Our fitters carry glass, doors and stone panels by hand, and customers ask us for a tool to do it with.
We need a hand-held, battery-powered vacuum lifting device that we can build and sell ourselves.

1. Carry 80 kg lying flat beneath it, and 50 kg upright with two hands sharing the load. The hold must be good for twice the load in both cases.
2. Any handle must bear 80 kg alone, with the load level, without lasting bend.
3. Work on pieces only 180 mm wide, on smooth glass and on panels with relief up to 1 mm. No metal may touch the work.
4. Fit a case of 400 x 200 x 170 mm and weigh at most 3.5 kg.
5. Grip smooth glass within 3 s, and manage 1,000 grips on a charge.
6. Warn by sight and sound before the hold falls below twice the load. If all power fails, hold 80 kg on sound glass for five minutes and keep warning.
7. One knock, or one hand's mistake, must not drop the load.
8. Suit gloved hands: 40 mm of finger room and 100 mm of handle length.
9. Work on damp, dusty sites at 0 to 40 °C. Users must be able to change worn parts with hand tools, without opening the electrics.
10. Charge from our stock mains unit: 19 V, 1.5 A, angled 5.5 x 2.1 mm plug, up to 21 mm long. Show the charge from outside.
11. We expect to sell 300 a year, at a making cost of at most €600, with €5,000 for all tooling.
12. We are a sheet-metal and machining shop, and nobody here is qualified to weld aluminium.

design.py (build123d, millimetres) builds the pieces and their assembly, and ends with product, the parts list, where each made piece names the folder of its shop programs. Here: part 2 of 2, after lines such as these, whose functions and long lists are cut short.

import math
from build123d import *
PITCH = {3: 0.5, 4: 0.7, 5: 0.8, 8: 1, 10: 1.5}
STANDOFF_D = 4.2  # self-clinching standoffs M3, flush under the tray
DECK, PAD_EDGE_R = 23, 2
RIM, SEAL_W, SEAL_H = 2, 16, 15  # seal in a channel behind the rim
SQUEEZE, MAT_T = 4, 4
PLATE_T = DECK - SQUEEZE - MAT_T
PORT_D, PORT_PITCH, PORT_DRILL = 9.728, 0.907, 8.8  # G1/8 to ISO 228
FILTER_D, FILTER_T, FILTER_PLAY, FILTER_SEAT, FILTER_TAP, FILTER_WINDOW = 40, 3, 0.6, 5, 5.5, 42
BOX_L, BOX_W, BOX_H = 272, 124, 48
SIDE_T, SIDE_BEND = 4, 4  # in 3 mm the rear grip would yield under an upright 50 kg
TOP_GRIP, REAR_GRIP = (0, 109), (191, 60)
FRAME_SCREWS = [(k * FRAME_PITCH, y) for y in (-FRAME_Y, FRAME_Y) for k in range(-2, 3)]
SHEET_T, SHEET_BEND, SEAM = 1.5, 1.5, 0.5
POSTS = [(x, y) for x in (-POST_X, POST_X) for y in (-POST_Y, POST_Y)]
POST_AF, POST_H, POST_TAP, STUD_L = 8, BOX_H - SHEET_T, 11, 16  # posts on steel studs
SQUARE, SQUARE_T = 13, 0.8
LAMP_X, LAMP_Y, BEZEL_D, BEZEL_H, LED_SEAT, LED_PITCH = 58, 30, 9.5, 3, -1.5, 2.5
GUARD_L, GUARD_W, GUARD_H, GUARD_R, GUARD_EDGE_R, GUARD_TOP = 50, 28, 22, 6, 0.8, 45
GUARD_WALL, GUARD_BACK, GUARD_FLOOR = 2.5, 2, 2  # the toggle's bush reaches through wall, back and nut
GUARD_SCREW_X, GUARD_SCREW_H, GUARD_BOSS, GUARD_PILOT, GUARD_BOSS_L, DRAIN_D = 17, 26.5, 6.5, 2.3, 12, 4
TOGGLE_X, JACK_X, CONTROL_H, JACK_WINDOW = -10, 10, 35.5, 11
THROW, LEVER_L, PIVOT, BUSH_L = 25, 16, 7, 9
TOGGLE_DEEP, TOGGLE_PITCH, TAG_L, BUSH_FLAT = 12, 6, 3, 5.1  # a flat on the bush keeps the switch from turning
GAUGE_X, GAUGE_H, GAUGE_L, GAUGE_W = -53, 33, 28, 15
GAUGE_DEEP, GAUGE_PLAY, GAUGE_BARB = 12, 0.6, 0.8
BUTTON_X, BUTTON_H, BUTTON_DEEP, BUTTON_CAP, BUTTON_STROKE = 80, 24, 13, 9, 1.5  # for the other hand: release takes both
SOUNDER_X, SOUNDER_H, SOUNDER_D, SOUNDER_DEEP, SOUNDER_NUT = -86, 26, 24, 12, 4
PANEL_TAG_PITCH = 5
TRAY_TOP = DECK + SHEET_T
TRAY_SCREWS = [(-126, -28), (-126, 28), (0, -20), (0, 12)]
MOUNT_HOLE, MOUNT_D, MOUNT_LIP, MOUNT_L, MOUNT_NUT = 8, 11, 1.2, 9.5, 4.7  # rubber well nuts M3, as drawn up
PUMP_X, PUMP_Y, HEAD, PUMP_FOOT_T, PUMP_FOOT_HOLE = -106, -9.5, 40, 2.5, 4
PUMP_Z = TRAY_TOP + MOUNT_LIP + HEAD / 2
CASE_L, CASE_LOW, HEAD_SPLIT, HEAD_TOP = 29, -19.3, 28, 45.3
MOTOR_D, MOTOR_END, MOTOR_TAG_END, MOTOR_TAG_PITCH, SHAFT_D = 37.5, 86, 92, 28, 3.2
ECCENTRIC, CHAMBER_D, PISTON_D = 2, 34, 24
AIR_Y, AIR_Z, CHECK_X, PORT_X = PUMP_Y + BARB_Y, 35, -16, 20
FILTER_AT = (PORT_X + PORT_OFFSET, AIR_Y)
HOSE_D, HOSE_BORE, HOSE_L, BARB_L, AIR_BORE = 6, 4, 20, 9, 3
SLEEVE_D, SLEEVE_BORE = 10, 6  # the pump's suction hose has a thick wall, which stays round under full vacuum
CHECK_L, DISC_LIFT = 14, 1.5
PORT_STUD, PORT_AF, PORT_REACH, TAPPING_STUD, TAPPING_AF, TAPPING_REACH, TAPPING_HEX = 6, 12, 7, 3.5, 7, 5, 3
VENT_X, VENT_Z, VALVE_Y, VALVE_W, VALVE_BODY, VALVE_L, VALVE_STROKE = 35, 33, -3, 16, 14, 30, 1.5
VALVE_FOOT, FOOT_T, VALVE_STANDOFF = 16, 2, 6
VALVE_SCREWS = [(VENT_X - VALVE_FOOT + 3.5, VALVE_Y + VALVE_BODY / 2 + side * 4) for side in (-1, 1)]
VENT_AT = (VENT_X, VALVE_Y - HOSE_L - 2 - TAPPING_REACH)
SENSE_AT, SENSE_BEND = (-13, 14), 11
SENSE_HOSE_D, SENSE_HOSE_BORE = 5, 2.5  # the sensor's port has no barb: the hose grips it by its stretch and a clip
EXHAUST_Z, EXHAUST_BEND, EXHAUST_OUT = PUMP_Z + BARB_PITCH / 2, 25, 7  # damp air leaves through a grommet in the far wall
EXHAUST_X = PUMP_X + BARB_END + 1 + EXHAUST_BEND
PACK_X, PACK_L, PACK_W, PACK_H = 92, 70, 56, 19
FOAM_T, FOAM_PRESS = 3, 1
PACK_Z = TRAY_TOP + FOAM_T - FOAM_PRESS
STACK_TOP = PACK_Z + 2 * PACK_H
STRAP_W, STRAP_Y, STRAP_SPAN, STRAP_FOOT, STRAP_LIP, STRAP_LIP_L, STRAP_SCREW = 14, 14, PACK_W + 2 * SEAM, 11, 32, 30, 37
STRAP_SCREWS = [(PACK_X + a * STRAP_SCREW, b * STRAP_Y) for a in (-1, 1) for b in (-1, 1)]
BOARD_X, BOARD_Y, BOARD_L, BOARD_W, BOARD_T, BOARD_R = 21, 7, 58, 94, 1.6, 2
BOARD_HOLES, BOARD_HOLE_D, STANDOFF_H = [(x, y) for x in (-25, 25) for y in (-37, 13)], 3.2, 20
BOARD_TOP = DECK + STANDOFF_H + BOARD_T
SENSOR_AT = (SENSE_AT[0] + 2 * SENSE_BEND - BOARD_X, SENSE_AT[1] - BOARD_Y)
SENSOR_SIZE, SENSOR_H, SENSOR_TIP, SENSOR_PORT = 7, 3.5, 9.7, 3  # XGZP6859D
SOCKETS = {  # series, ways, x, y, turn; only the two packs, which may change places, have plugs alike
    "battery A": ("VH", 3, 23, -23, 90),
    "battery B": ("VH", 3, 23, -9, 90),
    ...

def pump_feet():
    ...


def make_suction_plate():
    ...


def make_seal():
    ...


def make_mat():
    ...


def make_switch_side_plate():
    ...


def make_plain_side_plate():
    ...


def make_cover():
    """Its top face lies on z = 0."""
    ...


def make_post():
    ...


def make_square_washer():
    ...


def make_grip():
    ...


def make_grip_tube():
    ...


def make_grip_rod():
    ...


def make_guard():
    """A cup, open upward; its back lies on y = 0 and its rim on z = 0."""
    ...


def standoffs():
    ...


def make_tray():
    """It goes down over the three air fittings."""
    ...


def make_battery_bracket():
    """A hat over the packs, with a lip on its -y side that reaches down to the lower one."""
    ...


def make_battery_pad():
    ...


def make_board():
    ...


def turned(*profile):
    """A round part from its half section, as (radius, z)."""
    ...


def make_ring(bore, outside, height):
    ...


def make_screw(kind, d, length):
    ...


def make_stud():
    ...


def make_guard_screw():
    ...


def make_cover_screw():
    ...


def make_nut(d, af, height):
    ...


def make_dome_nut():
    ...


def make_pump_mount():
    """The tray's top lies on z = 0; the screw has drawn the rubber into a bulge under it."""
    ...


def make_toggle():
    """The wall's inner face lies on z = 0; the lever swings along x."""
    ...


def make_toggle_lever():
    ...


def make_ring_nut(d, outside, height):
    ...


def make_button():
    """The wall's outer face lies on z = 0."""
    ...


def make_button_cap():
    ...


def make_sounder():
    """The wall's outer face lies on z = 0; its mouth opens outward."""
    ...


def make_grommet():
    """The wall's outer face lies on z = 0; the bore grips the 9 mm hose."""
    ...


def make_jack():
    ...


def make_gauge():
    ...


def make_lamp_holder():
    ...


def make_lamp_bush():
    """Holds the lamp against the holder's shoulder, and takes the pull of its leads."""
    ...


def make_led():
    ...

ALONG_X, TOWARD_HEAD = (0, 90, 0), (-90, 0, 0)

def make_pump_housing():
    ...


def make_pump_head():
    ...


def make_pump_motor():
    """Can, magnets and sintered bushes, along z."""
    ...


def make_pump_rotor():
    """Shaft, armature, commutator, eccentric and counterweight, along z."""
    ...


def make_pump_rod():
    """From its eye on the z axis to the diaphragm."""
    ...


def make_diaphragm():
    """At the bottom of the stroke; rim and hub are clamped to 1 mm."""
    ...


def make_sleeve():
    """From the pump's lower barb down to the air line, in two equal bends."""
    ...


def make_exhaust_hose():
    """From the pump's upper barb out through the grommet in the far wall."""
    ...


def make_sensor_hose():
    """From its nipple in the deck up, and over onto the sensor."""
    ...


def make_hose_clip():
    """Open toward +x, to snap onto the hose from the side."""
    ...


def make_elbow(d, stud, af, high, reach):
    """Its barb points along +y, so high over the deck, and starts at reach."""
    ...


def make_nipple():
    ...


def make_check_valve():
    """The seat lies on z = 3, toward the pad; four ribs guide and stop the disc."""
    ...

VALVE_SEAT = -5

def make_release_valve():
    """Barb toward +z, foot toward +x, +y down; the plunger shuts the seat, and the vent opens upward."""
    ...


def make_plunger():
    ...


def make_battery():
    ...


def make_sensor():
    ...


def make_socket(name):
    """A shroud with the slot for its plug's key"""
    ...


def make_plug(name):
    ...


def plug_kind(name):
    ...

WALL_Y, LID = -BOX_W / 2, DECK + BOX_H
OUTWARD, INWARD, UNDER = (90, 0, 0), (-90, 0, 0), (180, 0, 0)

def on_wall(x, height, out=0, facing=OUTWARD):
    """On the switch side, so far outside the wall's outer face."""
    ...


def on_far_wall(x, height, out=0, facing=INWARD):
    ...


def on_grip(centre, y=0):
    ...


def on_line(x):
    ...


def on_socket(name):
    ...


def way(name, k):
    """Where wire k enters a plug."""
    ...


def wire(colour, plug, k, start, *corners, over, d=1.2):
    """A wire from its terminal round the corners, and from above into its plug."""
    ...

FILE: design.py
def harness():
    wires, control = [], DECK + CONTROL_H
    top, aisle = LID - 3.5, 57  # the thick wires run under the cover; the aisle lies between the board and the packs
    for plug, level in (("battery A", 1), ("battery B", 0)):
        for k, (colour, d) in enumerate((("red", 2), ("black", 2), ("white", 1.6))):
            x, y, z = aisle + 13, -PACK_L / 2, PACK_Z + (level + 0.5) * PACK_H + 2.5 * (1 - k)
            lane, low = way(plug, k).Y, z - 3 * level
            wires.append(wire(colour, plug, k, (x, y, z), (x, y - 8, z), (aisle, y - 8, low), (aisle, lane, low), (aisle, lane, top), over=top, d=d))
    for k, colour in enumerate(("orange", "red", "yellow")):
        x, y, z = TOGGLE_X + (k - 1) * TOGGLE_PITCH, WALL_Y + SIDE_T + TOGGLE_DEEP + TAG_L, top - 1.5 * (2 - k)
        wires.append(wire(colour, "toggle", k, (x, y, control), (x, y + 14 - 4 * k, control), (x + 3, y + 16 - 4 * k, z), over=z))
    for k, colour in enumerate(("red", "black")):
        side = 2 * k - 1
        x, y = JACK_X + side * 2.85, WALL_Y + 13
        wires.append(wire(colour, "charger", k, (x, y, control), (x, y + 5, control), (x + 4, y + 5, top), over=top, d=1.4))
        x, y, z, lane = GAUGE_X + 6 - side, WALL_Y + GAUGE_DEEP, DECK + GAUGE_H, way("gauge", k).Y
        wires.append(wire(colour, "gauge", k, (x, y, z), (x, -33 + side, z), (-24, -31 + side, z), (-13, lane, z + 3), over=z + 3))
        x, y, z, lane = SOUNDER_X + side * PANEL_TAG_PITCH / 2, -WALL_Y - SOUNDER_DEEP - TAG_L, DECK + SOUNDER_H, 40 + side
        wires.append(wire(colour, "sounder", 2 * k, (x, y, z), (x, lane, z), (x, lane, 61), (-30, lane, 61), over=61))
        x, y, z, lane = BUTTON_X + side * PANEL_TAG_PITCH / 2, -WALL_Y - BUTTON_DEEP - TAG_L, DECK + BUTTON_H, way("release", 3 - k).Y
        wires.append(wire("yellow", "release", 3 - k, (x, y, z), (x, 40 - side, z), (aisle + 8, 40 - side, z), (aisle - 2, lane, z), (aisle - 2, lane, 62), over=62))
        x, y, z, lane = VENT_X - side * PANEL_TAG_PITCH / 2, VALVE_Y + VALVE_L + 2, VENT_Z + 4, way("release", k).Y
        wires.append(wire(("black", "red")[k], "release", k, (x, y, z), (x, lane, z), (aisle - 3, lane, z), (aisle - 3, lane + 1, 60), over=60))
    tag = PUMP_X + MOTOR_TAG_END
    high, low = PUMP_Z + MOTOR_TAG_PITCH / 2, PUMP_Z - MOTOR_TAG_PITCH / 2
    wires.append(wire("red", "pump", 0, (tag - 2, PUMP_Y, high), (tag - 2, PUMP_Y, top), over=top, d=2))
    wires.append(wire("black", "pump", 1, (tag - 1, PUMP_Y, low), (tag - 1, PUMP_Y, low + 7), (tag - 1, PUMP_Y + 10, low + 17), (tag - 1, PUMP_Y + 10, top), over=top, d=2))
    for k, colour in enumerate(("red", "black", "green", "black")):  # with a service loop beside the packs
        side, leg = (-1, -1, 1, 1)[k], (-1, 1)[k % 2]
        x, y, z, lane = LAMP_X + leg * LED_PITCH / 2, side * LAMP_Y, 60.5, way("lamps", k).Y
        out, loop, back, home, high = side * (42 - leg), 100 + leg, side * (52 + leg), aisle - 5.5 - leg, z + 4 + 0.7 * leg
        wires.append(wire(colour, "lamps", k, (x, y, LID + LED_SEAT - 4), (x, y, z), (x, out, z), (loop, out, z), (loop, back, high), (home, back, high), (home, lane, high), over=high))
    return wires


if __name__ == "__main__":
    grip, tube, rod, dome_nut = make_grip(), make_grip_tube(), make_grip_rod(), make_dome_nut()
    post, square_washer, bracket, pad = make_post(), make_square_washer(), make_battery_bracket(), make_battery_pad()
    grip_washer, frame_washer, pump_washer = make_ring(10.5, 20, 2), make_ring(5.3, 10, 1), make_ring(3.2, 7, 0.5)
    frame_screw, cover_screw, tray_screw = make_screw("ISO4762", 5, 12), make_cover_screw(), make_screw("ISO4762", 4, 8)
    bracket_screw, pump_screw, small_screw = make_screw("ISO4762", 4, 10), make_screw("ISO4762", 3, 16), make_screw("ISO7380", 3, 6)
    guard_screw, thin_nut, ring_nut = make_guard_screw(), make_nut(8, 13, 4), make_ring_nut(12, 15, 2.5)
    standoff, short_standoff = make_ring(3, STANDOFF_D, STANDOFF_H), make_ring(3, STANDOFF_D, VALVE_STANDOFF)
    pump_mount, mount_insert = make_pump_mount(), make_ring(3, 5, MOUNT_NUT)
    hose, battery, pack_socket, pack_plug = make_ring(HOSE_BORE, HOSE_D, HOSE_L), make_battery(), make_socket("battery A"), make_plug("battery A")
    lamp_holder, led, lamp_bush, stud = make_lamp_holder(), make_led(), make_lamp_bush(), make_stud()
    hose_clip = make_hose_clip()

    grips, sides = (TOP_GRIP, REAR_GRIP), (-1, 1)
    lamps = [(LAMP_X, side * LAMP_Y) for side in sides]
    washered = [POSTS[0], POSTS[3]]
    pump = Pos(PUMP_X, PUMP_Y, PUMP_Z)
    shaft, foot_top = pump * Rot(*ALONG_X), TRAY_TOP + MOUNT_LIP + PUMP_FOOT_T
    valve = Pos(VENT_X, VALVE_Y, VENT_Z) * Rot(0, 0, 180) * Rot(*INWARD)
    pivot = on_wall(TOGGLE_X, CONTROL_H, PIVOT - SIDE_T)
    button, filter_face = on_far_wall(BUTTON_X, BUTTON_H), DECK - PLATE_T + FILTER_SEAT - FILTER_T

    assembly = Compound(children=[
        Pos(0, 0, DECK) * make_suction_plate(),  # Suction plate-1
        Pos(0, 0, 0) * make_seal(),  # Seal-1
        Pos(0, 0, SQUEEZE) * make_mat(),  # Support mat-1
        Pos(*FILTER_AT, filter_face) * make_ring(3.2, FILTER_D, FILTER_T),  # Filter-1
        Location((*FILTER_AT, filter_face), UNDER) * pump_washer,  # Filter washer-1
        Location((*FILTER_AT, filter_face - 0.5), UNDER) * make_screw("ISO7380", 3, 8),  # Filter screw-1
        Location((PORT_X, AIR_Y, DECK), (0, 0, 90)) * make_elbow(PORT_D, PORT_STUD, PORT_AF, AIR_Z - DECK, PORT_REACH),  # Port elbow-1
        Pos(*VENT_AT, DECK) * make_elbow(5, TAPPING_STUD, TAPPING_AF, VENT_Z - DECK, TAPPING_REACH),  # Vent elbow-1
        Pos(*SENSE_AT, DECK) * make_nipple(),  # Sensor nipple-1
        Pos(0, WALL_Y, DECK) * make_switch_side_plate(),  # Switch side plate-1
        Pos(0, -WALL_Y, DECK) * make_plain_side_plate(),  # Plain side plate-1
        *[Pos(x, y, DECK + SIDE_T) * frame_washer for x, y in FRAME_SCREWS],  # Frame washer
        *[Pos(x, y, DECK + SIDE_T + 1) * frame_screw for x, y in FRAME_SCREWS],  # Frame screw
        *[Pos(x, y, DECK + STUD_L / 2) * stud for x, y in POSTS],  # Post stud
        *[Pos(x, y, DECK) * post for x, y in POSTS],  # Cover post
        Pos(0, 0, LID) * make_cover(),  # Cover-1
        *[Pos(x, y, LID) * square_washer for x, y in washered],  # Square washer
        *[Pos(x, y, LID + SQUARE_T * ((x, y) in washered)) * cover_screw for x, y in POSTS],  # Cover screw
        *[Pos(x, y, LID) * lamp_holder for x, y in lamps],  # Lamp holder
        *[Location((x, y, LID - SHEET_T), UNDER) * thin_nut for x, y in lamps],  # Lamp nut
        Pos(*lamps[0], LID + LED_SEAT) * led,  # Red lamp-1
        Pos(*lamps[1], LID + LED_SEAT) * led,  # Green lamp-1
        *[Pos(x, y, LID + LED_SEAT) * lamp_bush for x, y in lamps],  # Lamp bush
        *[on_grip(g) * grip for g in grips],  # Grip
        *[on_grip(g) * tube for g in grips],  # Grip tube
        *[on_grip(g) * rod for g in grips],  # Grip rod
        *[on_grip(g, side * BOX_W / 2) * grip_washer for g in grips for side in sides],  # Grip washer
        *[on_grip(g, side * (BOX_W / 2 + 2)) * dome_nut for g in grips for side in sides],  # Dome nut
        Pos(0, WALL_Y, DECK + GUARD_TOP) * make_guard(),  # Switch guard-1
        *[on_wall(side * GUARD_SCREW_X, GUARD_SCREW_H, -SIDE_T, INWARD) * guard_screw for side in sides],  # Guard screw
        on_wall(TOGGLE_X, CONTROL_H, -SIDE_T) * make_toggle(),  # Toggle switch-1
        pivot * Rot(0, -THROW, 0) * make_toggle_lever(),  # Toggle lever-1
        on_wall(TOGGLE_X, CONTROL_H, GUARD_BACK) * ring_nut,  # Toggle nut-1
        on_wall(JACK_X, CONTROL_H) * make_jack(),  # Charging socket-1
        on_wall(JACK_X, CONTROL_H, -SIDE_T, INWARD) * thin_nut,  # Socket nut-1
        on_wall(GAUGE_X, GAUGE_H) * make_gauge(),  # Battery gauge-1
        button * make_button(),  # Release button-1
        button * make_button_cap(),  # Release button cap-1
        on_far_wall(BUTTON_X, BUTTON_H, -SIDE_T, OUTWARD) * ring_nut,  # Button nut-1
        on_far_wall(SOUNDER_X, SOUNDER_H) * make_sounder(),  # Sounder-1
        on_far_wall(SOUNDER_X, SOUNDER_H, -SIDE_T, OUTWARD) * make_ring_nut(SOUNDER_D, SOUNDER_D + 6, SOUNDER_NUT),  # Sounder nut-1
        on_far_wall(EXHAUST_X, EXHAUST_Z - DECK) * make_grommet(),  # Grommet-1
        Pos(0, 0, DECK) * make_tray(),  # Tray-1
        *[Pos(x, y, TRAY_TOP) * tray_screw for x, y in TRAY_SCREWS],  # Tray screw
        *[Pos(x, y, DECK) * short_standoff for x, y in VALVE_SCREWS],  # Valve standoff
        *[Pos(x, y, DECK) * standoff for x, y in standoffs()],  # Standoff
        *[Pos(x, y, TRAY_TOP) * pump_mount for x, y in pump_feet()],  # Well nut
        *[Pos(x, y, TRAY_TOP - MOUNT_L) * mount_insert for x, y in pump_feet()],  # Well nut insert
        *[Pos(x, y, foot_top) * pump_washer for x, y in pump_feet()],  # Pump washer
        *[Pos(x, y, foot_top + 0.5) * pump_screw for x, y in pump_feet()],  # Pump screw
        pump * make_pump_housing(),  # Pump housing-1
        pump * make_pump_head(),  # Pump head-1
        shaft * make_pump_motor(),  # Pump motor-1
        shaft * make_pump_rotor(),  # Pump rotor-1
        shaft * Pos(0, -ECCENTRIC, HEAD / 2 - 2.5) * make_ring(10.04, 19, 5),  # Pump bearing-1
        shaft * Pos(0, -ECCENTRIC, HEAD / 2) * make_pump_rod(),  # Pump rod-1
        pump * Location((HEAD / 2, HEAD_SPLIT, 0), TOWARD_HEAD) * make_diaphragm(),  # Pump diaphragm-1
        Pos(0, AIR_Y, AIR_Z) * make_sleeve(),  # Pump sleeve-1
        Pos(0, 0, EXHAUST_Z) * make_exhaust_hose(),  # Exhaust hose-1
        on_line(CHECK_X) * make_check_valve(),  # Non-return valve-1
        on_line(CHECK_X + 2) * turned((0, 0), (4, 0), (4, 1), (0, 1)),  # Non-return disc-1
        on_line(CHECK_X + CHECK_L / 2 + 1) * hose,  # Hose-1
        valve * Pos(0, 0, 1) * hose,  # Hose-2
        Pos(*SENSE_AT, DECK) * make_sensor_hose(),  # Sensor hose-1
        Pos(*SENSE_AT, DECK + TAPPING_HEX + 1) * hose_clip,  # Hose clip-1
        Location((SENSE_AT[0] + 2 * SENSE_BEND, SENSE_AT[1], BOARD_TOP + SENSOR_H + 1.5), (0, 0, 180)) * hose_clip,  # Hose clip-2
        valve * make_release_valve(),  # Release valve-1
        valve * Pos(0, 0, VALVE_SEAT) * make_plunger(),  # Valve plunger-1
        *[Pos(x, y, DECK + VALVE_STANDOFF + FOOT_T) * small_screw for x, y in VALVE_SCREWS],  # Valve screw
        *[Pos(PACK_X, 0, PACK_Z + level * PACK_H) * battery for level in (0, 1)],  # Battery
        *[Pos(PACK_X, side * STRAP_Y, z) * pad for z in (TRAY_TOP, STACK_TOP - FOAM_PRESS) for side in sides],  # Battery pad
        *[Location((PACK_X, side * STRAP_Y, TRAY_TOP), (0, 0, 90 + side * 90)) * bracket for side in sides],  # Battery bracket
        *[Pos(x, y, TRAY_TOP + SHEET_T) * bracket_screw for x, y in STRAP_SCREWS],  # Bracket screw
        Pos(BOARD_X, BOARD_Y, BOARD_TOP - BOARD_T) * make_board(),  # Control board-1
        *[Pos(x, y, BOARD_TOP) * small_screw for x, y in standoffs()],  # Board screw
        Pos(BOARD_X + SENSOR_AT[0], BOARD_Y + SENSOR_AT[1], BOARD_TOP) * make_sensor(),  # Vacuum sensor-1
        *[on_socket(name) * pack_socket for name in ("battery A", "battery B")],  # Socket VH3
        on_socket("pump") * make_socket("pump"),  # Socket VH2-1
        on_socket("charger") * make_socket("charger"),  # Socket XH2-1
        on_socket("toggle") * make_socket("toggle"),  # Socket XH3-1
        on_socket("release") * make_socket("release"),  # Socket XH4-1
        on_socket("gauge") * make_socket("gauge"),  # Socket 2-way-1
        on_socket("sounder") * make_socket("sounder"),  # Socket 3-way-1
        on_socket("lamps") * make_socket("lamps"),  # Socket 4-way-1
        *[on_socket(name) * pack_plug for name in ("battery A", "battery B")],  # Plug VH3
        on_socket("pump") * make_plug("pump"),  # Plug VH2-1
        on_socket("charger") * make_plug("charger"),  # Plug XH2-1
        on_socket("toggle") * make_plug("toggle"),  # Plug XH3-1
        on_socket("release") * make_plug("release"),  # Plug XH4-1
        on_socket("gauge") * make_plug("gauge"),  # Plug 2-way-1
        on_socket("sounder") * make_plug("sounder"),  # Plug 3-way-1
        on_socket("lamps") * make_plug("lamps"),  # Plug 4-way-1
    ])

    def copies(name, first, last=None):
        """Copies 1 to first, or first to last."""
        return [f"{name}-{n}" for n in (range(first, last + 1) if last else range(1, first + 1))]

    def put(names, way, travel=60):
        return {"put": [names] if isinstance(names, str) else names, "from": way, "travel": travel}

    def thread(male, d, pitch, start, stop):
        return {"male": male, "d": d, "pitch": pitch, "from": start, "to": stop}

    def made(folder, material, finish, **more):
        return {"folder": folder, "material": material, "finish": finish, **more}

    def bought(name, material, finish, grams, **more):
        return {"bought": name, "material": material, "finish": finish, "grams": grams, **more}

    UP, DOWN, FRONT, REAR, NEAR, FAR = [0, 0, 1], [0, 0, -1], [-1, 0, 0], [1, 0, 0], [0, -1, 0], [0, 1, 0]
    SHEET, BLACK, STAINLESS = "aluminium 5052-H32", "#1b1b1c paint", "stainless steel 304"
    PUMP = "diaphragm vacuum pump with brushed motor, 12 V 12 W, 11 L/min, -75 kPa"
    TOGGLE = "toggle switch ON-OFF-(ON), sprung back from one side, 6 A 30 V, M12 bush with flat"
    BUTTON = "push button switch, normally open, sprung, 2 A 30 V, IP67, M12 bush"
    VALVE = "solenoid valve 2/2, normally closed with return spring, 9 V 2 W, short duty from 8 to 13 V"
    CHECK = "non-return valve with rubber disc, 4 to 6 mm hose"
    MOUNT = "rubber well nut M3 with brass insert, 8 mm hole"
    clinched = copies("Valve standoff", 2) + copies("Standoff", 4)
    pump_parts = [f"Pump {part}-1" for part in ("housing", "head", "motor", "rotor", "bearing", "rod", "diaphragm")]
    kinds = {plug_kind(name): SOCKETS[name][:2] for name in SOCKETS}
    sockets = [f"Socket {kind}-1" for kind in kinds] + ["Socket VH3-2"]
    frame_count = len(FRAME_SCREWS)
    plugs = [name.replace("Socket", "Plug") for name in sockets]
    eccentric = list((shaft * Pos(0, -ECCENTRIC, HEAD / 2)).position)
    piston = [PUMP_X + HEAD / 2, PUMP_Y + HEAD_SPLIT - ECCENTRIC + 0.5, PUMP_Z]

    port, tapping = [PORT_X, AIR_Y, DECK - PORT_STUD + 1], [*VENT_AT, DECK - TAPPING_STUD + 1]
    vent = [VENT_X, VALVE_Y - VALVE_SEAT + 2, VENT_Z + VALVE_W / 2 - 1]
    exhaust = [EXHAUST_X, BOX_W / 2 + EXHAUST_OUT - 1, EXHAUST_Z]
    lean, head_rim = 6, [pump_feet()[2][0], pump_feet()[2][1] - 2.75, foot_top + 0.5]

    def grip_steps(n):
        return [
            {"group": f"grip {n}", "steps": [{"put": [f"Grip-{n}"]}, put(f"Grip tube-{n}", NEAR, 120)]},
            put(f"@grip {n}", UP),
            put(f"Grip rod-{n}", NEAR, 150),
            put(f"Grip washer-{2 * n - 1}", NEAR, 20),
            put(f"Grip washer-{2 * n}", FAR, 20),
            put(f"Dome nut-{2 * n - 1}", NEAR, 20),
            put(f"Dome nut-{2 * n}", FAR, 20),
        ]

    # Machine screws (but for the filter's and the cover's), studs and dome nuts get threadlocker; dome nuts 15 N m, frame screws 5, posts 3, cover screws 2
    order = [
        {"put": ["Suction plate-1"]},
        put("Support mat-1", DOWN, 20),
        put("Seal-1", DOWN, 30),
        put(["Port elbow-1", "Vent elbow-1", "Sensor nipple-1"], UP, 20),
        put(["Switch side plate-1", "Plain side plate-1"], UP),
        put(copies("Frame washer", frame_count), UP, 130),
        put(copies("Frame screw", frame_count), UP, 130),
        *grip_steps(2),  # Its tube sets the frame's width before the frame screws are tightened.
        put(copies("Post stud", 4), UP, 130),
        put(copies("Cover post", 4), UP, 130),
        put("Battery gauge-1", NEAR, 30),
        put("Switch guard-1", NEAR, 30),
        put(copies("Guard screw", 2), FAR, 30),
        {"put": ["Toggle switch-1", "Toggle lever-1"], "path": [[0, BUSH_L + 1.5, 0], [5.5, 12, 0], [0, 15, 0]]},
        {"put": ["Toggle nut-1"], "path": [[0, -4, 0], [-4, -10, 0], [0, -2.5, 0], [0, 0, 25]]},
        {"put": ["Charging socket-1"], "path": [[0, -17, 0], [0, 0, 25]]},
        put("Socket nut-1", FAR, 20),
        put(["Release button-1", "Release button cap-1"], FAR, 30),
        put(["Sounder-1", "Grommet-1"], FAR, 30),
        put(["Button nut-1", "Sounder nut-1"], NEAR, 20),
        {"group": "pump", "steps": [
            {"put": pump_parts},
            put(["Pump washer-1", "Pump washer-2", "Pump washer-4"], UP),
            put("Pump washer-3", NEAR, 20),
            put(["Pump screw-1", "Pump screw-2", "Pump screw-4"], UP),
            {**put("Pump screw-3", list(Vector(UP).rotate(Axis.X, lean))), "turn": {"at": head_rim, "axis": REAR, "angle": lean}},  # leaning, past the motor
        ]},
        {"group": "tray", "steps": [
            {"put": ["Tray-1"]},
            put(clinched, DOWN, 30),
            put(copies("Well nut", 4) + copies("Well nut insert", 4), UP, 15),
            put("@pump", UP),
        ]},
        put("@tray", UP, 130),
        put(copies("Tray screw", 4), UP, 130),
        put("Hose-1", FRONT, 12),
        put(["Non-return valve-1", "Non-return disc-1"], FRONT, 10),
        {"put": ["Pump sleeve-1", "Exhaust hose-1"], "in_place": "threaded"},  # bent by hand and pushed onto their barbs
        put("Hose-2", FAR, 12),
        {"put": ["Release valve-1", "Valve plunger-1"], "path": [[0, BARB_L + 0.5, 0], [0, 0, 130]]},
        put(copies("Valve screw", 2), UP, 30),
        {"group": "board", "steps": [{"put": ["Control board-1"]}, put(sockets + ["Vacuum sensor-1"], UP, 20)]},
        put("@board", UP, 100),
        put(copies("Board screw", 4), UP),
        {"put": ["Sensor hose-1"], "in_place": "threaded"},  # bent by hand and pushed dry onto the nipple's barb and the sensor's port
        {"put": ["Hose clip-1"], "path": [[-8, 0, 0], [0, 0, 130]]},
        {"put": ["Hose clip-2"], "path": [[8, 0, 0], [0, 0, 130]]},
        put(copies("Battery pad", 2), UP),
        put("Battery-1", UP, 80),
        put("Battery-2", UP, 80),
        put(copies("Battery pad", 3, 4), UP),
        put(copies("Battery bracket", 2), UP),
        put(copies("Bracket screw", 4), UP),
        put(plugs, UP, 20),
        {"group": "cover", "steps": [
            {"put": ["Cover-1"]},
            put(copies("Lamp holder", 2), UP, 20),
            put(copies("Lamp nut", 2), DOWN, 20),
            put(["Red lamp-1", "Green lamp-1"], DOWN, 20),
            put(copies("Lamp bush", 2), DOWN, 20),
        ]},
        put("@cover", UP, 130),
        put(copies("Square washer", 2), UP, 20),
        put(copies("Cover screw", 4), UP, 30),
        *grip_steps(1),  # The cover's tongues pass the uprights only from above: to open it, this grip's rod is drawn first.
        put("Filter-1", DOWN, 20),  # The parts that wear, filter and seal, are changed from below with the housing shut.
        put("Filter washer-1", DOWN, 20),
        put("Filter screw-1", DOWN, 20),
    ]

    moving = {
        "toggle": ["Toggle lever-1"],
        "button": ["Release button cap-1"],
        "rotor": ["Pump rotor-1"],
        "rod": ["Pump rod-1", "Pump bearing-1"],
        "plunger": ["Valve plunger-1"],
        "disc": ["Non-return disc-1"],
    }
    fitted = [name for step in order for one in step.get("steps", [step]) for name in one["put"] if name[0] != "@"]
    rigid = [name for name in fitted if name not in sum(moving.values(), ["Seal-1"])]

    product = {
        "name": "Battery vacuum lifter, 80 kg",
        "yearly": 300,
        "pieces": {
            "Suction plate": made("suction_plate", "aluminium 6061-T6", "#242425 paint"),
            "Seal": made("seal", "foam", "black rubber"),  # closed-cell EPDM sponge
            "Support mat": made("support_mat", "rubber EPDM", "black rubber"),
            "Switch side plate": made("switch_side_plate", SHEET, BLACK),
            "Plain side plate": made("plain_side_plate", SHEET, BLACK),
            "Cover": made("cover", SHEET, "#e01218 paint"),
            "Cover post": made("cover_post", "aluminium 6061-T6", "aluminium"),
            "Square washer": made("square_washer", STAINLESS, "stainless steel"),
            "Grip": made("grip", "acetal (POM)", "black plastic"),
            "Grip tube": made("grip_tube", "aluminium 6061-T6", "aluminium"),
            "Grip rod": made("grip_rod", "stainless steel 303", "stainless steel"),
            "Switch guard": made("switch_guard", "PA12", "black plastic"),
            "Tray": made("tray", SHEET, "aluminium"),
            "Battery bracket": made("battery_bracket", SHEET, "aluminium"),
            "Battery pad": made("battery_pad", "foam", "dark grey rubber"),  # self-adhesive
            "Control board": made("control_board", "FR4", "green plastic"),
            "Frame screw": {"bought": "ISO4762 M5x12"},
            "Frame washer": {"bought": "ISO7089 M5"},
            "Post stud": {"bought": f"ROD M5x{STUD_L}", "finish": "stainless steel"},
            "Cover screw": {"bought": "ISO7045 M5x10", "finish": "stainless steel"},
            "Grip washer": {"bought": "ISO7089 M10", "finish": "stainless steel"},
            "Dome nut": {"bought": "DIN1587 M10", "finish": "stainless steel"},
            "Guard screw": {"bought": "TAPPING 2.9x13"},
            "Tray screw": {"bought": "ISO4762 M4x8"},
            "Bracket screw": {"bought": "ISO4762 M4x10"},
            "Valve standoff": {"bought": f"STANDOFF M3x{VALVE_STANDOFF}"},
            "Standoff": {"bought": f"STANDOFF M3x{STANDOFF_H}"},
            "Pump screw": {"bought": "ISO4762 M3x16"},
            "Pump washer": {"bought": "ISO7089 M3"},
            "Filter screw": {"bought": "ISO7380 M3x8", "finish": "stainless steel"},
            "Filter washer": {"bought": "ISO7089 M3", "finish": "stainless steel"},
            "Valve screw": {"bought": "ISO7380 M3x6"},
            "Board screw": {"bought": "ISO7380 M3x6"},
            "Lamp nut": {"bought": "ISO4035 M8x1"},
            "Socket nut": {"bought": "ISO4035 M8x1"},
            "Charging socket": {"bought": "JACK 5.5x2.1", "finish": "blackened steel"},
            "Red lamp": {"bought": "LED 5", "finish": "#b00820 plastic"},
            "Green lamp": {"bought": "LED 5", "finish": "#30c030 plastic"},
            "Lamp holder": bought("chrome panel bezel M8 x 1 for a 5 mm lamp", "brass C360", "chrome", 2, threads=[thread(True, 8, 1, [0, 0, 0], [0, 0, -8])]),
            "Lamp bush": bought("rubber retaining bush for a 5 mm lamp bezel", "rubber NBR", "black rubber", 0.1),
            "Toggle switch": bought(TOGGLE, "brass C360", "brass", 14, threads=[thread(True, 12, 0.75, [0, 0, 0], [0, 0, BUSH_L])]),
            "Toggle lever": bought(TOGGLE, "brass C360", "chrome", 2),
            **{name: bought("knurled ring nut M12 x 0.75", "brass C360", "brass", 1, threads=[thread(False, 12, 0.75, [0, 0, 0], [0, 0, 2.5])]) for name in ("Toggle nut", "Button nut")},
            "Release button": bought(BUTTON, "brass C360", "black paint", 6, threads=[thread(True, 12, 0.75, [0, 0, 0], [0, 0, -BUTTON_DEEP])]),
            "Release button cap": bought(BUTTON, "PA6", "black plastic", 0.5),
            "Sounder": bought("piezo buzzer for panels, 3 to 24 V 0.1 W, 95 dB at 30 cm, M24", "ABS", "black plastic", 7, threads=[thread(True, SOUNDER_D, 1.5, [0, 0, 0], [0, 0, -SOUNDER_DEEP])]),
            "Sounder nut": bought("knurled ring nut M24 x 1.5", "PA6", "black plastic", 1, threads=[thread(False, SOUNDER_D, 1.5, [0, 0, 0], [0, 0, SOUNDER_NUT])]),
            "Grommet": bought("rubber grommet 8.5 x 12.5 for a 4 mm wall", "rubber EPDM", "black rubber", 0.7),
            "Battery gauge": bought("snap-in charge display for 3 lithium-ion cells, 12 V 0.06 W, for a 4 mm wall", "ABS", "#2c2c2e plastic", 5),
            "Well nut": bought(MOUNT, "rubber EPDM", "black rubber", 0.6),
            "Well nut insert": bought(MOUNT, "brass C360", "brass", 0.5, threads=[thread(False, 3, PITCH[3], [0, 0, 0], [0, 0, MOUNT_NUT])]),
            "Pump housing": bought(PUMP, "PA6-GF30", "black plastic", 36),
            "Pump head": bought(PUMP, "PA6", "#e0b020 plastic", 24),
            "Pump motor": bought(PUMP, "mild steel S235", "zinc steel", 148),
            "Pump rotor": bought(PUMP, "steel C45", "copper", 85),
            "Pump bearing": bought(PUMP, "bearing steel 100Cr6", "steel", 6),
            "Pump rod": bought(PUMP, "PA6-GF30", "white plastic", 4),
            "Pump diaphragm": bought(PUMP, "rubber EPDM", "black rubber", 2),
            "Pump sleeve": bought(f"silicone vacuum hose {SLEEVE_D} x {SLEEVE_BORE}, 60 Shore A", "silicone", "black rubber", 2),
            "Exhaust hose": bought("silicone vacuum hose 9 x 6", "silicone", "black rubber", 2),
            "Hose": bought("polyurethane hose 6 x 4", "TPU", "#2a6fd0 plastic", 0.4),
            "Sensor hose": bought(f"silicone vacuum hose {SENSE_HOSE_D} x {SENSE_HOSE_BORE}, 60 Shore A", "silicone", "#d8d8d0 plastic", 1.2),
            "Hose clip": bought("snap-on spring clip for 5 mm hose", "stainless steel 304", "stainless steel", 0.2),
            "Non-return valve": bought(CHECK, "PA6", "white plastic", 3),
            "Non-return disc": bought(CHECK, "rubber NBR", "black rubber", 0.1),
            "Filter": bought("sintered polyethylene filter disc 40 x 3, 40 um, water-repellent", "HDPE", "white plastic", 2),
            "Port elbow": bought("swivel elbow G1/8 with sealing ring and 4 mm barb", "brass C360", "nickel", 16, threads=[thread(True, PORT_D, PORT_PITCH, [0, 0, 0], [0, 0, -PORT_STUD])]),
            "Vent elbow": bought("swivel elbow M5 with sealing ring and 4 mm barb", "brass C360", "nickel", 4, threads=[thread(True, 5, PITCH[5], [0, 0, 0], [0, 0, -TAPPING_STUD])]),
            "Sensor nipple": bought("hose nipple M5 with sealing ring and 3 mm barb", "brass C360", "nickel", 1.5, threads=[thread(True, 5, PITCH[5], [0, 0, 0], [0, 0, -TAPPING_STUD])]),
            "Release valve": bought(VALVE, "brass C360", "nickel", 36),
            "Valve plunger": bought(VALVE, "stainless steel 430", "steel", 4),
            "Battery": bought("lithium-ion battery pack 3S1P, 10.8 V 2.5 Ah 10 A, with protection board and thermistor", "PVC", "#2050b0 plastic", 150),
            "Vacuum sensor": bought("vacuum sensor XGZP6859D, 0 to -100 kPa, 2.5 to 5.5 V, I2C, top port", "PPS-GF40", "black plastic", 0.4),
            **{f"Socket {kind}": bought(f"JST {series} header, {ways} ways, top entry", "PA6", "white plastic", 0.8 if series == "VH" else 0.3) for kind, (series, ways) in kinds.items()},
            **{f"Plug {kind}": bought(f"JST {series} plug, {ways} ways", "PA6", "white plastic", 1 if series == "VH" else 0.3) for kind, (series, ways) in kinds.items()},
        },
        "bodies": {"seal": ["Seal-1"], "lifter": rigid, **moving},
        "joins": [
            ["Support mat-1", "Suction plate-1", "glue"],
            *[[f"Lamp bush-{n}", f"Lamp holder-{n}", "press"] for n in (1, 2)],
            *[[f"Grip-{n}", f"Grip tube-{n}", "press"] for n in (1, 2)],
            ["Battery gauge-1", "Switch side plate-1", "snap"],
            *[[f"Hose clip-{n}", "Sensor hose-1", "snap"] for n in (1, 2)],
            *[[name, "Tray-1", "press"] for name in clinched],
            # Hoses are stretched over barbs and the sensor's port; the grommet grips the exhaust hose.
            *[[tube_name, end, "press"] for tube_name, *ends in (
                ("Pump sleeve-1", "Pump head-1", "Non-return valve-1"),
                ("Exhaust hose-1", "Pump head-1", "Grommet-1"),
                ("Hose-1", "Non-return valve-1", "Port elbow-1"),
                ("Hose-2", "Vent elbow-1", "Release valve-1"),
                ("Sensor hose-1", "Sensor nipple-1", "Vacuum sensor-1"),
            ) for end in ends],
            *[[name, "Tray-1", "glue"] for name in copies("Battery pad", 2)],
            ["Battery pad-3", "Battery bracket-1", "glue"],
            ["Battery pad-4", "Battery bracket-2", "glue"],
            *[[name, "Control board-1", "solder"] for name in sockets + ["Vacuum sensor-1"]],
            *[[a, b, "press"] for a, b in zip(plugs, sockets)],  # the plugs' friction latches
        ],

        "joints": [
            {"name": "suction", "type": "slide", "on": "seal", "moves": "lifter", "at": [0, 0, SEAL_H], "axis": DOWN, "range": [0, SQUEEZE], "holds_by": "load"},
            {"name": "toggle", "type": "hinge", "on": "lifter", "moves": "toggle", "at": list(pivot.position), "axis": UP, "range": [0, 2 * THROW], "holds_by": ["Toggle switch-1", "Toggle lever-1"]},
            {"name": "button", "type": "slide", "on": "lifter", "moves": "button", "at": list(button.position), "axis": NEAR, "range": [0, BUTTON_STROKE], "holds_by": "hand"},
            {"name": "pump", "type": "hinge", "on": "lifter", "moves": "rotor", "at": [PUMP_X + CASE_L, PUMP_Y, PUMP_Z], "axis": REAR},
            {"name": "pump rod", "type": "hinge", "on": "rotor", "moves": "rod", "at": eccentric, "axis": REAR},
            {"name": "vent", "type": "slide", "on": "lifter", "moves": "plunger", "at": [VENT_X, VALVE_Y - VALVE_SEAT, VENT_Z], "axis": FAR, "range": [0, VALVE_STROKE]},
            {"name": "non-return", "type": "slide", "on": "lifter", "moves": "disc", "at": [CHECK_X + 2, AIR_Y, AIR_Z], "axis": FRONT, "range": [0, DISC_LIFT], "holds_by": "load"},
        ],
        "loops": [{"between": ["lifter", "rod"], "type": "slot", "at": piston, "axis": REAR, "along": FAR}],  # the diaphragm guides the rod
        "bends": [["Pump diaphragm-1", "Pump rod-1"]],
        "drives": [
            {"joint": "pump", "by": ["Pump motor-1", "Pump rotor-1"], "rated": 0.018, "peak": 0.12, "speed": 4200 * 6, "brake": False},
            {"joint": "vent", "by": ["Release valve-1", "Valve plunger-1"], "rated": 1, "peak": 5, "speed": 75, "brake": False},
        ],
        "tools": [{"on": "Suction plate-1", "at": [0, 0, SQUEEZE], "payload_kg": 80}],
        # Rails, all on the board
        #   VBAT 10.8 V (9 to 12.6), 7 A peak: from both packs (BT1, BT2), each through a 5 A fuse and an 8 A diode.
        #   MOTOR: VBAT through its own slow 2 A fuse. CONTROL, 0.3 A: VBAT through a 0.5 A resettable fuse.
        #   VIN and 5 V, 50 mA: always live, past the toggle; if both packs fail, a 1 F capacitor keeps the warning on for 5 min:
        #     the controller then pulses the red lamp and the sounder, 0.2 s in each second, and sleeps between.
        #   DC_IN 19 V 1.5 A: from the mains unit outside, by the charging socket (J3). Each pack has its own charger chip,
        #   12.6 V 0.8 A, which the pack's thermistor stops below 0 C and above 40 C.
        # Pump, 1 A, 6.7 A at start: MOTOR and Q1 (14 A), J5; a shunt lets the controller cut a stall within 0.2 s.
        # Release valve, 0.3 A at most: CONTROL through the toggle (J4) and the button (J6) in series, with no chip in the way.
        #   It opens only while one hand holds the toggle at release and the other presses the button on the far side.
        # Vacuum sensor: on the board, on its own tapping. While the pad holds, the controller tops it up from -64 to -70 kPa
        #   wherever the toggle stands, and warns when weaker than -60 kPa. Under 10 V it warns and starts no new grip.
        # Lamps, 12 mA: Q3 and Q4, J7. Sounder, 10 mA: VIN and Q5, J9. Gauge, 5 mA: on pack A before its diode, Q2, J8.
        # Packs and pump have VH plugs (10 A) and AWG 18 wire, the charger XH (3 A) and AWG 22, the others XH or PH and AWG 26.
        # Soldered ends are sleeved in heat-shrink tube.
        "cables": harness(),
        "order": order,
        "show": [
            {"move": {"toggle": 2 * THROW}, "seconds": 0.8},
            {"move": {"pump": 1440, "suction": SQUEEZE, "non-return": DISC_LIFT}, "seconds": 2, "steady": True},
            {"move": {"non-return": 0}, "seconds": 0.2},
            {"light": True, "seconds": 1.2},
            {"move": {"toggle": 0}, "seconds": 0.6},
            {"move": {"button": BUTTON_STROKE}, "seconds": 0.3},
            {"move": {"vent": VALVE_STROKE}, "seconds": 0.1},
            {"move": {"suction": 0}, "seconds": 0.6},
            {"move": {"vent": 0, "button": 0, "toggle": THROW}, "seconds": 0.3},
        ],
        "spec": {
            "size": [360, None, None],
            "grams": 3300,
            "volts": 10.8,
            "watts": 13,
            "mates": [["Suction plate-1", "G1/8"]],
            # 80 kg with the pad level, on either grip; upright, friction allows 50 kg, of which each hand takes half.
            "loads": [{"on": f"Grip-{n}", "newtons": newtons, "way": along} for n in (1, 2) for newtons, along in ((785, UP), (245, FAR))],
            "flows": [
                {"of": "air", "bar": -0.7, "in": port, "out": exhaust, "open": {"non-return": DISC_LIFT}, "shut": {"non-return": 0}, "bore": 1.2},
                {"of": "air", "bar": -0.7, "in": vent, "out": tapping, "open": {"vent": VALVE_STROKE}, "shut": {"vent": 0}, "bore": 1.2},
            ],
        },
    }
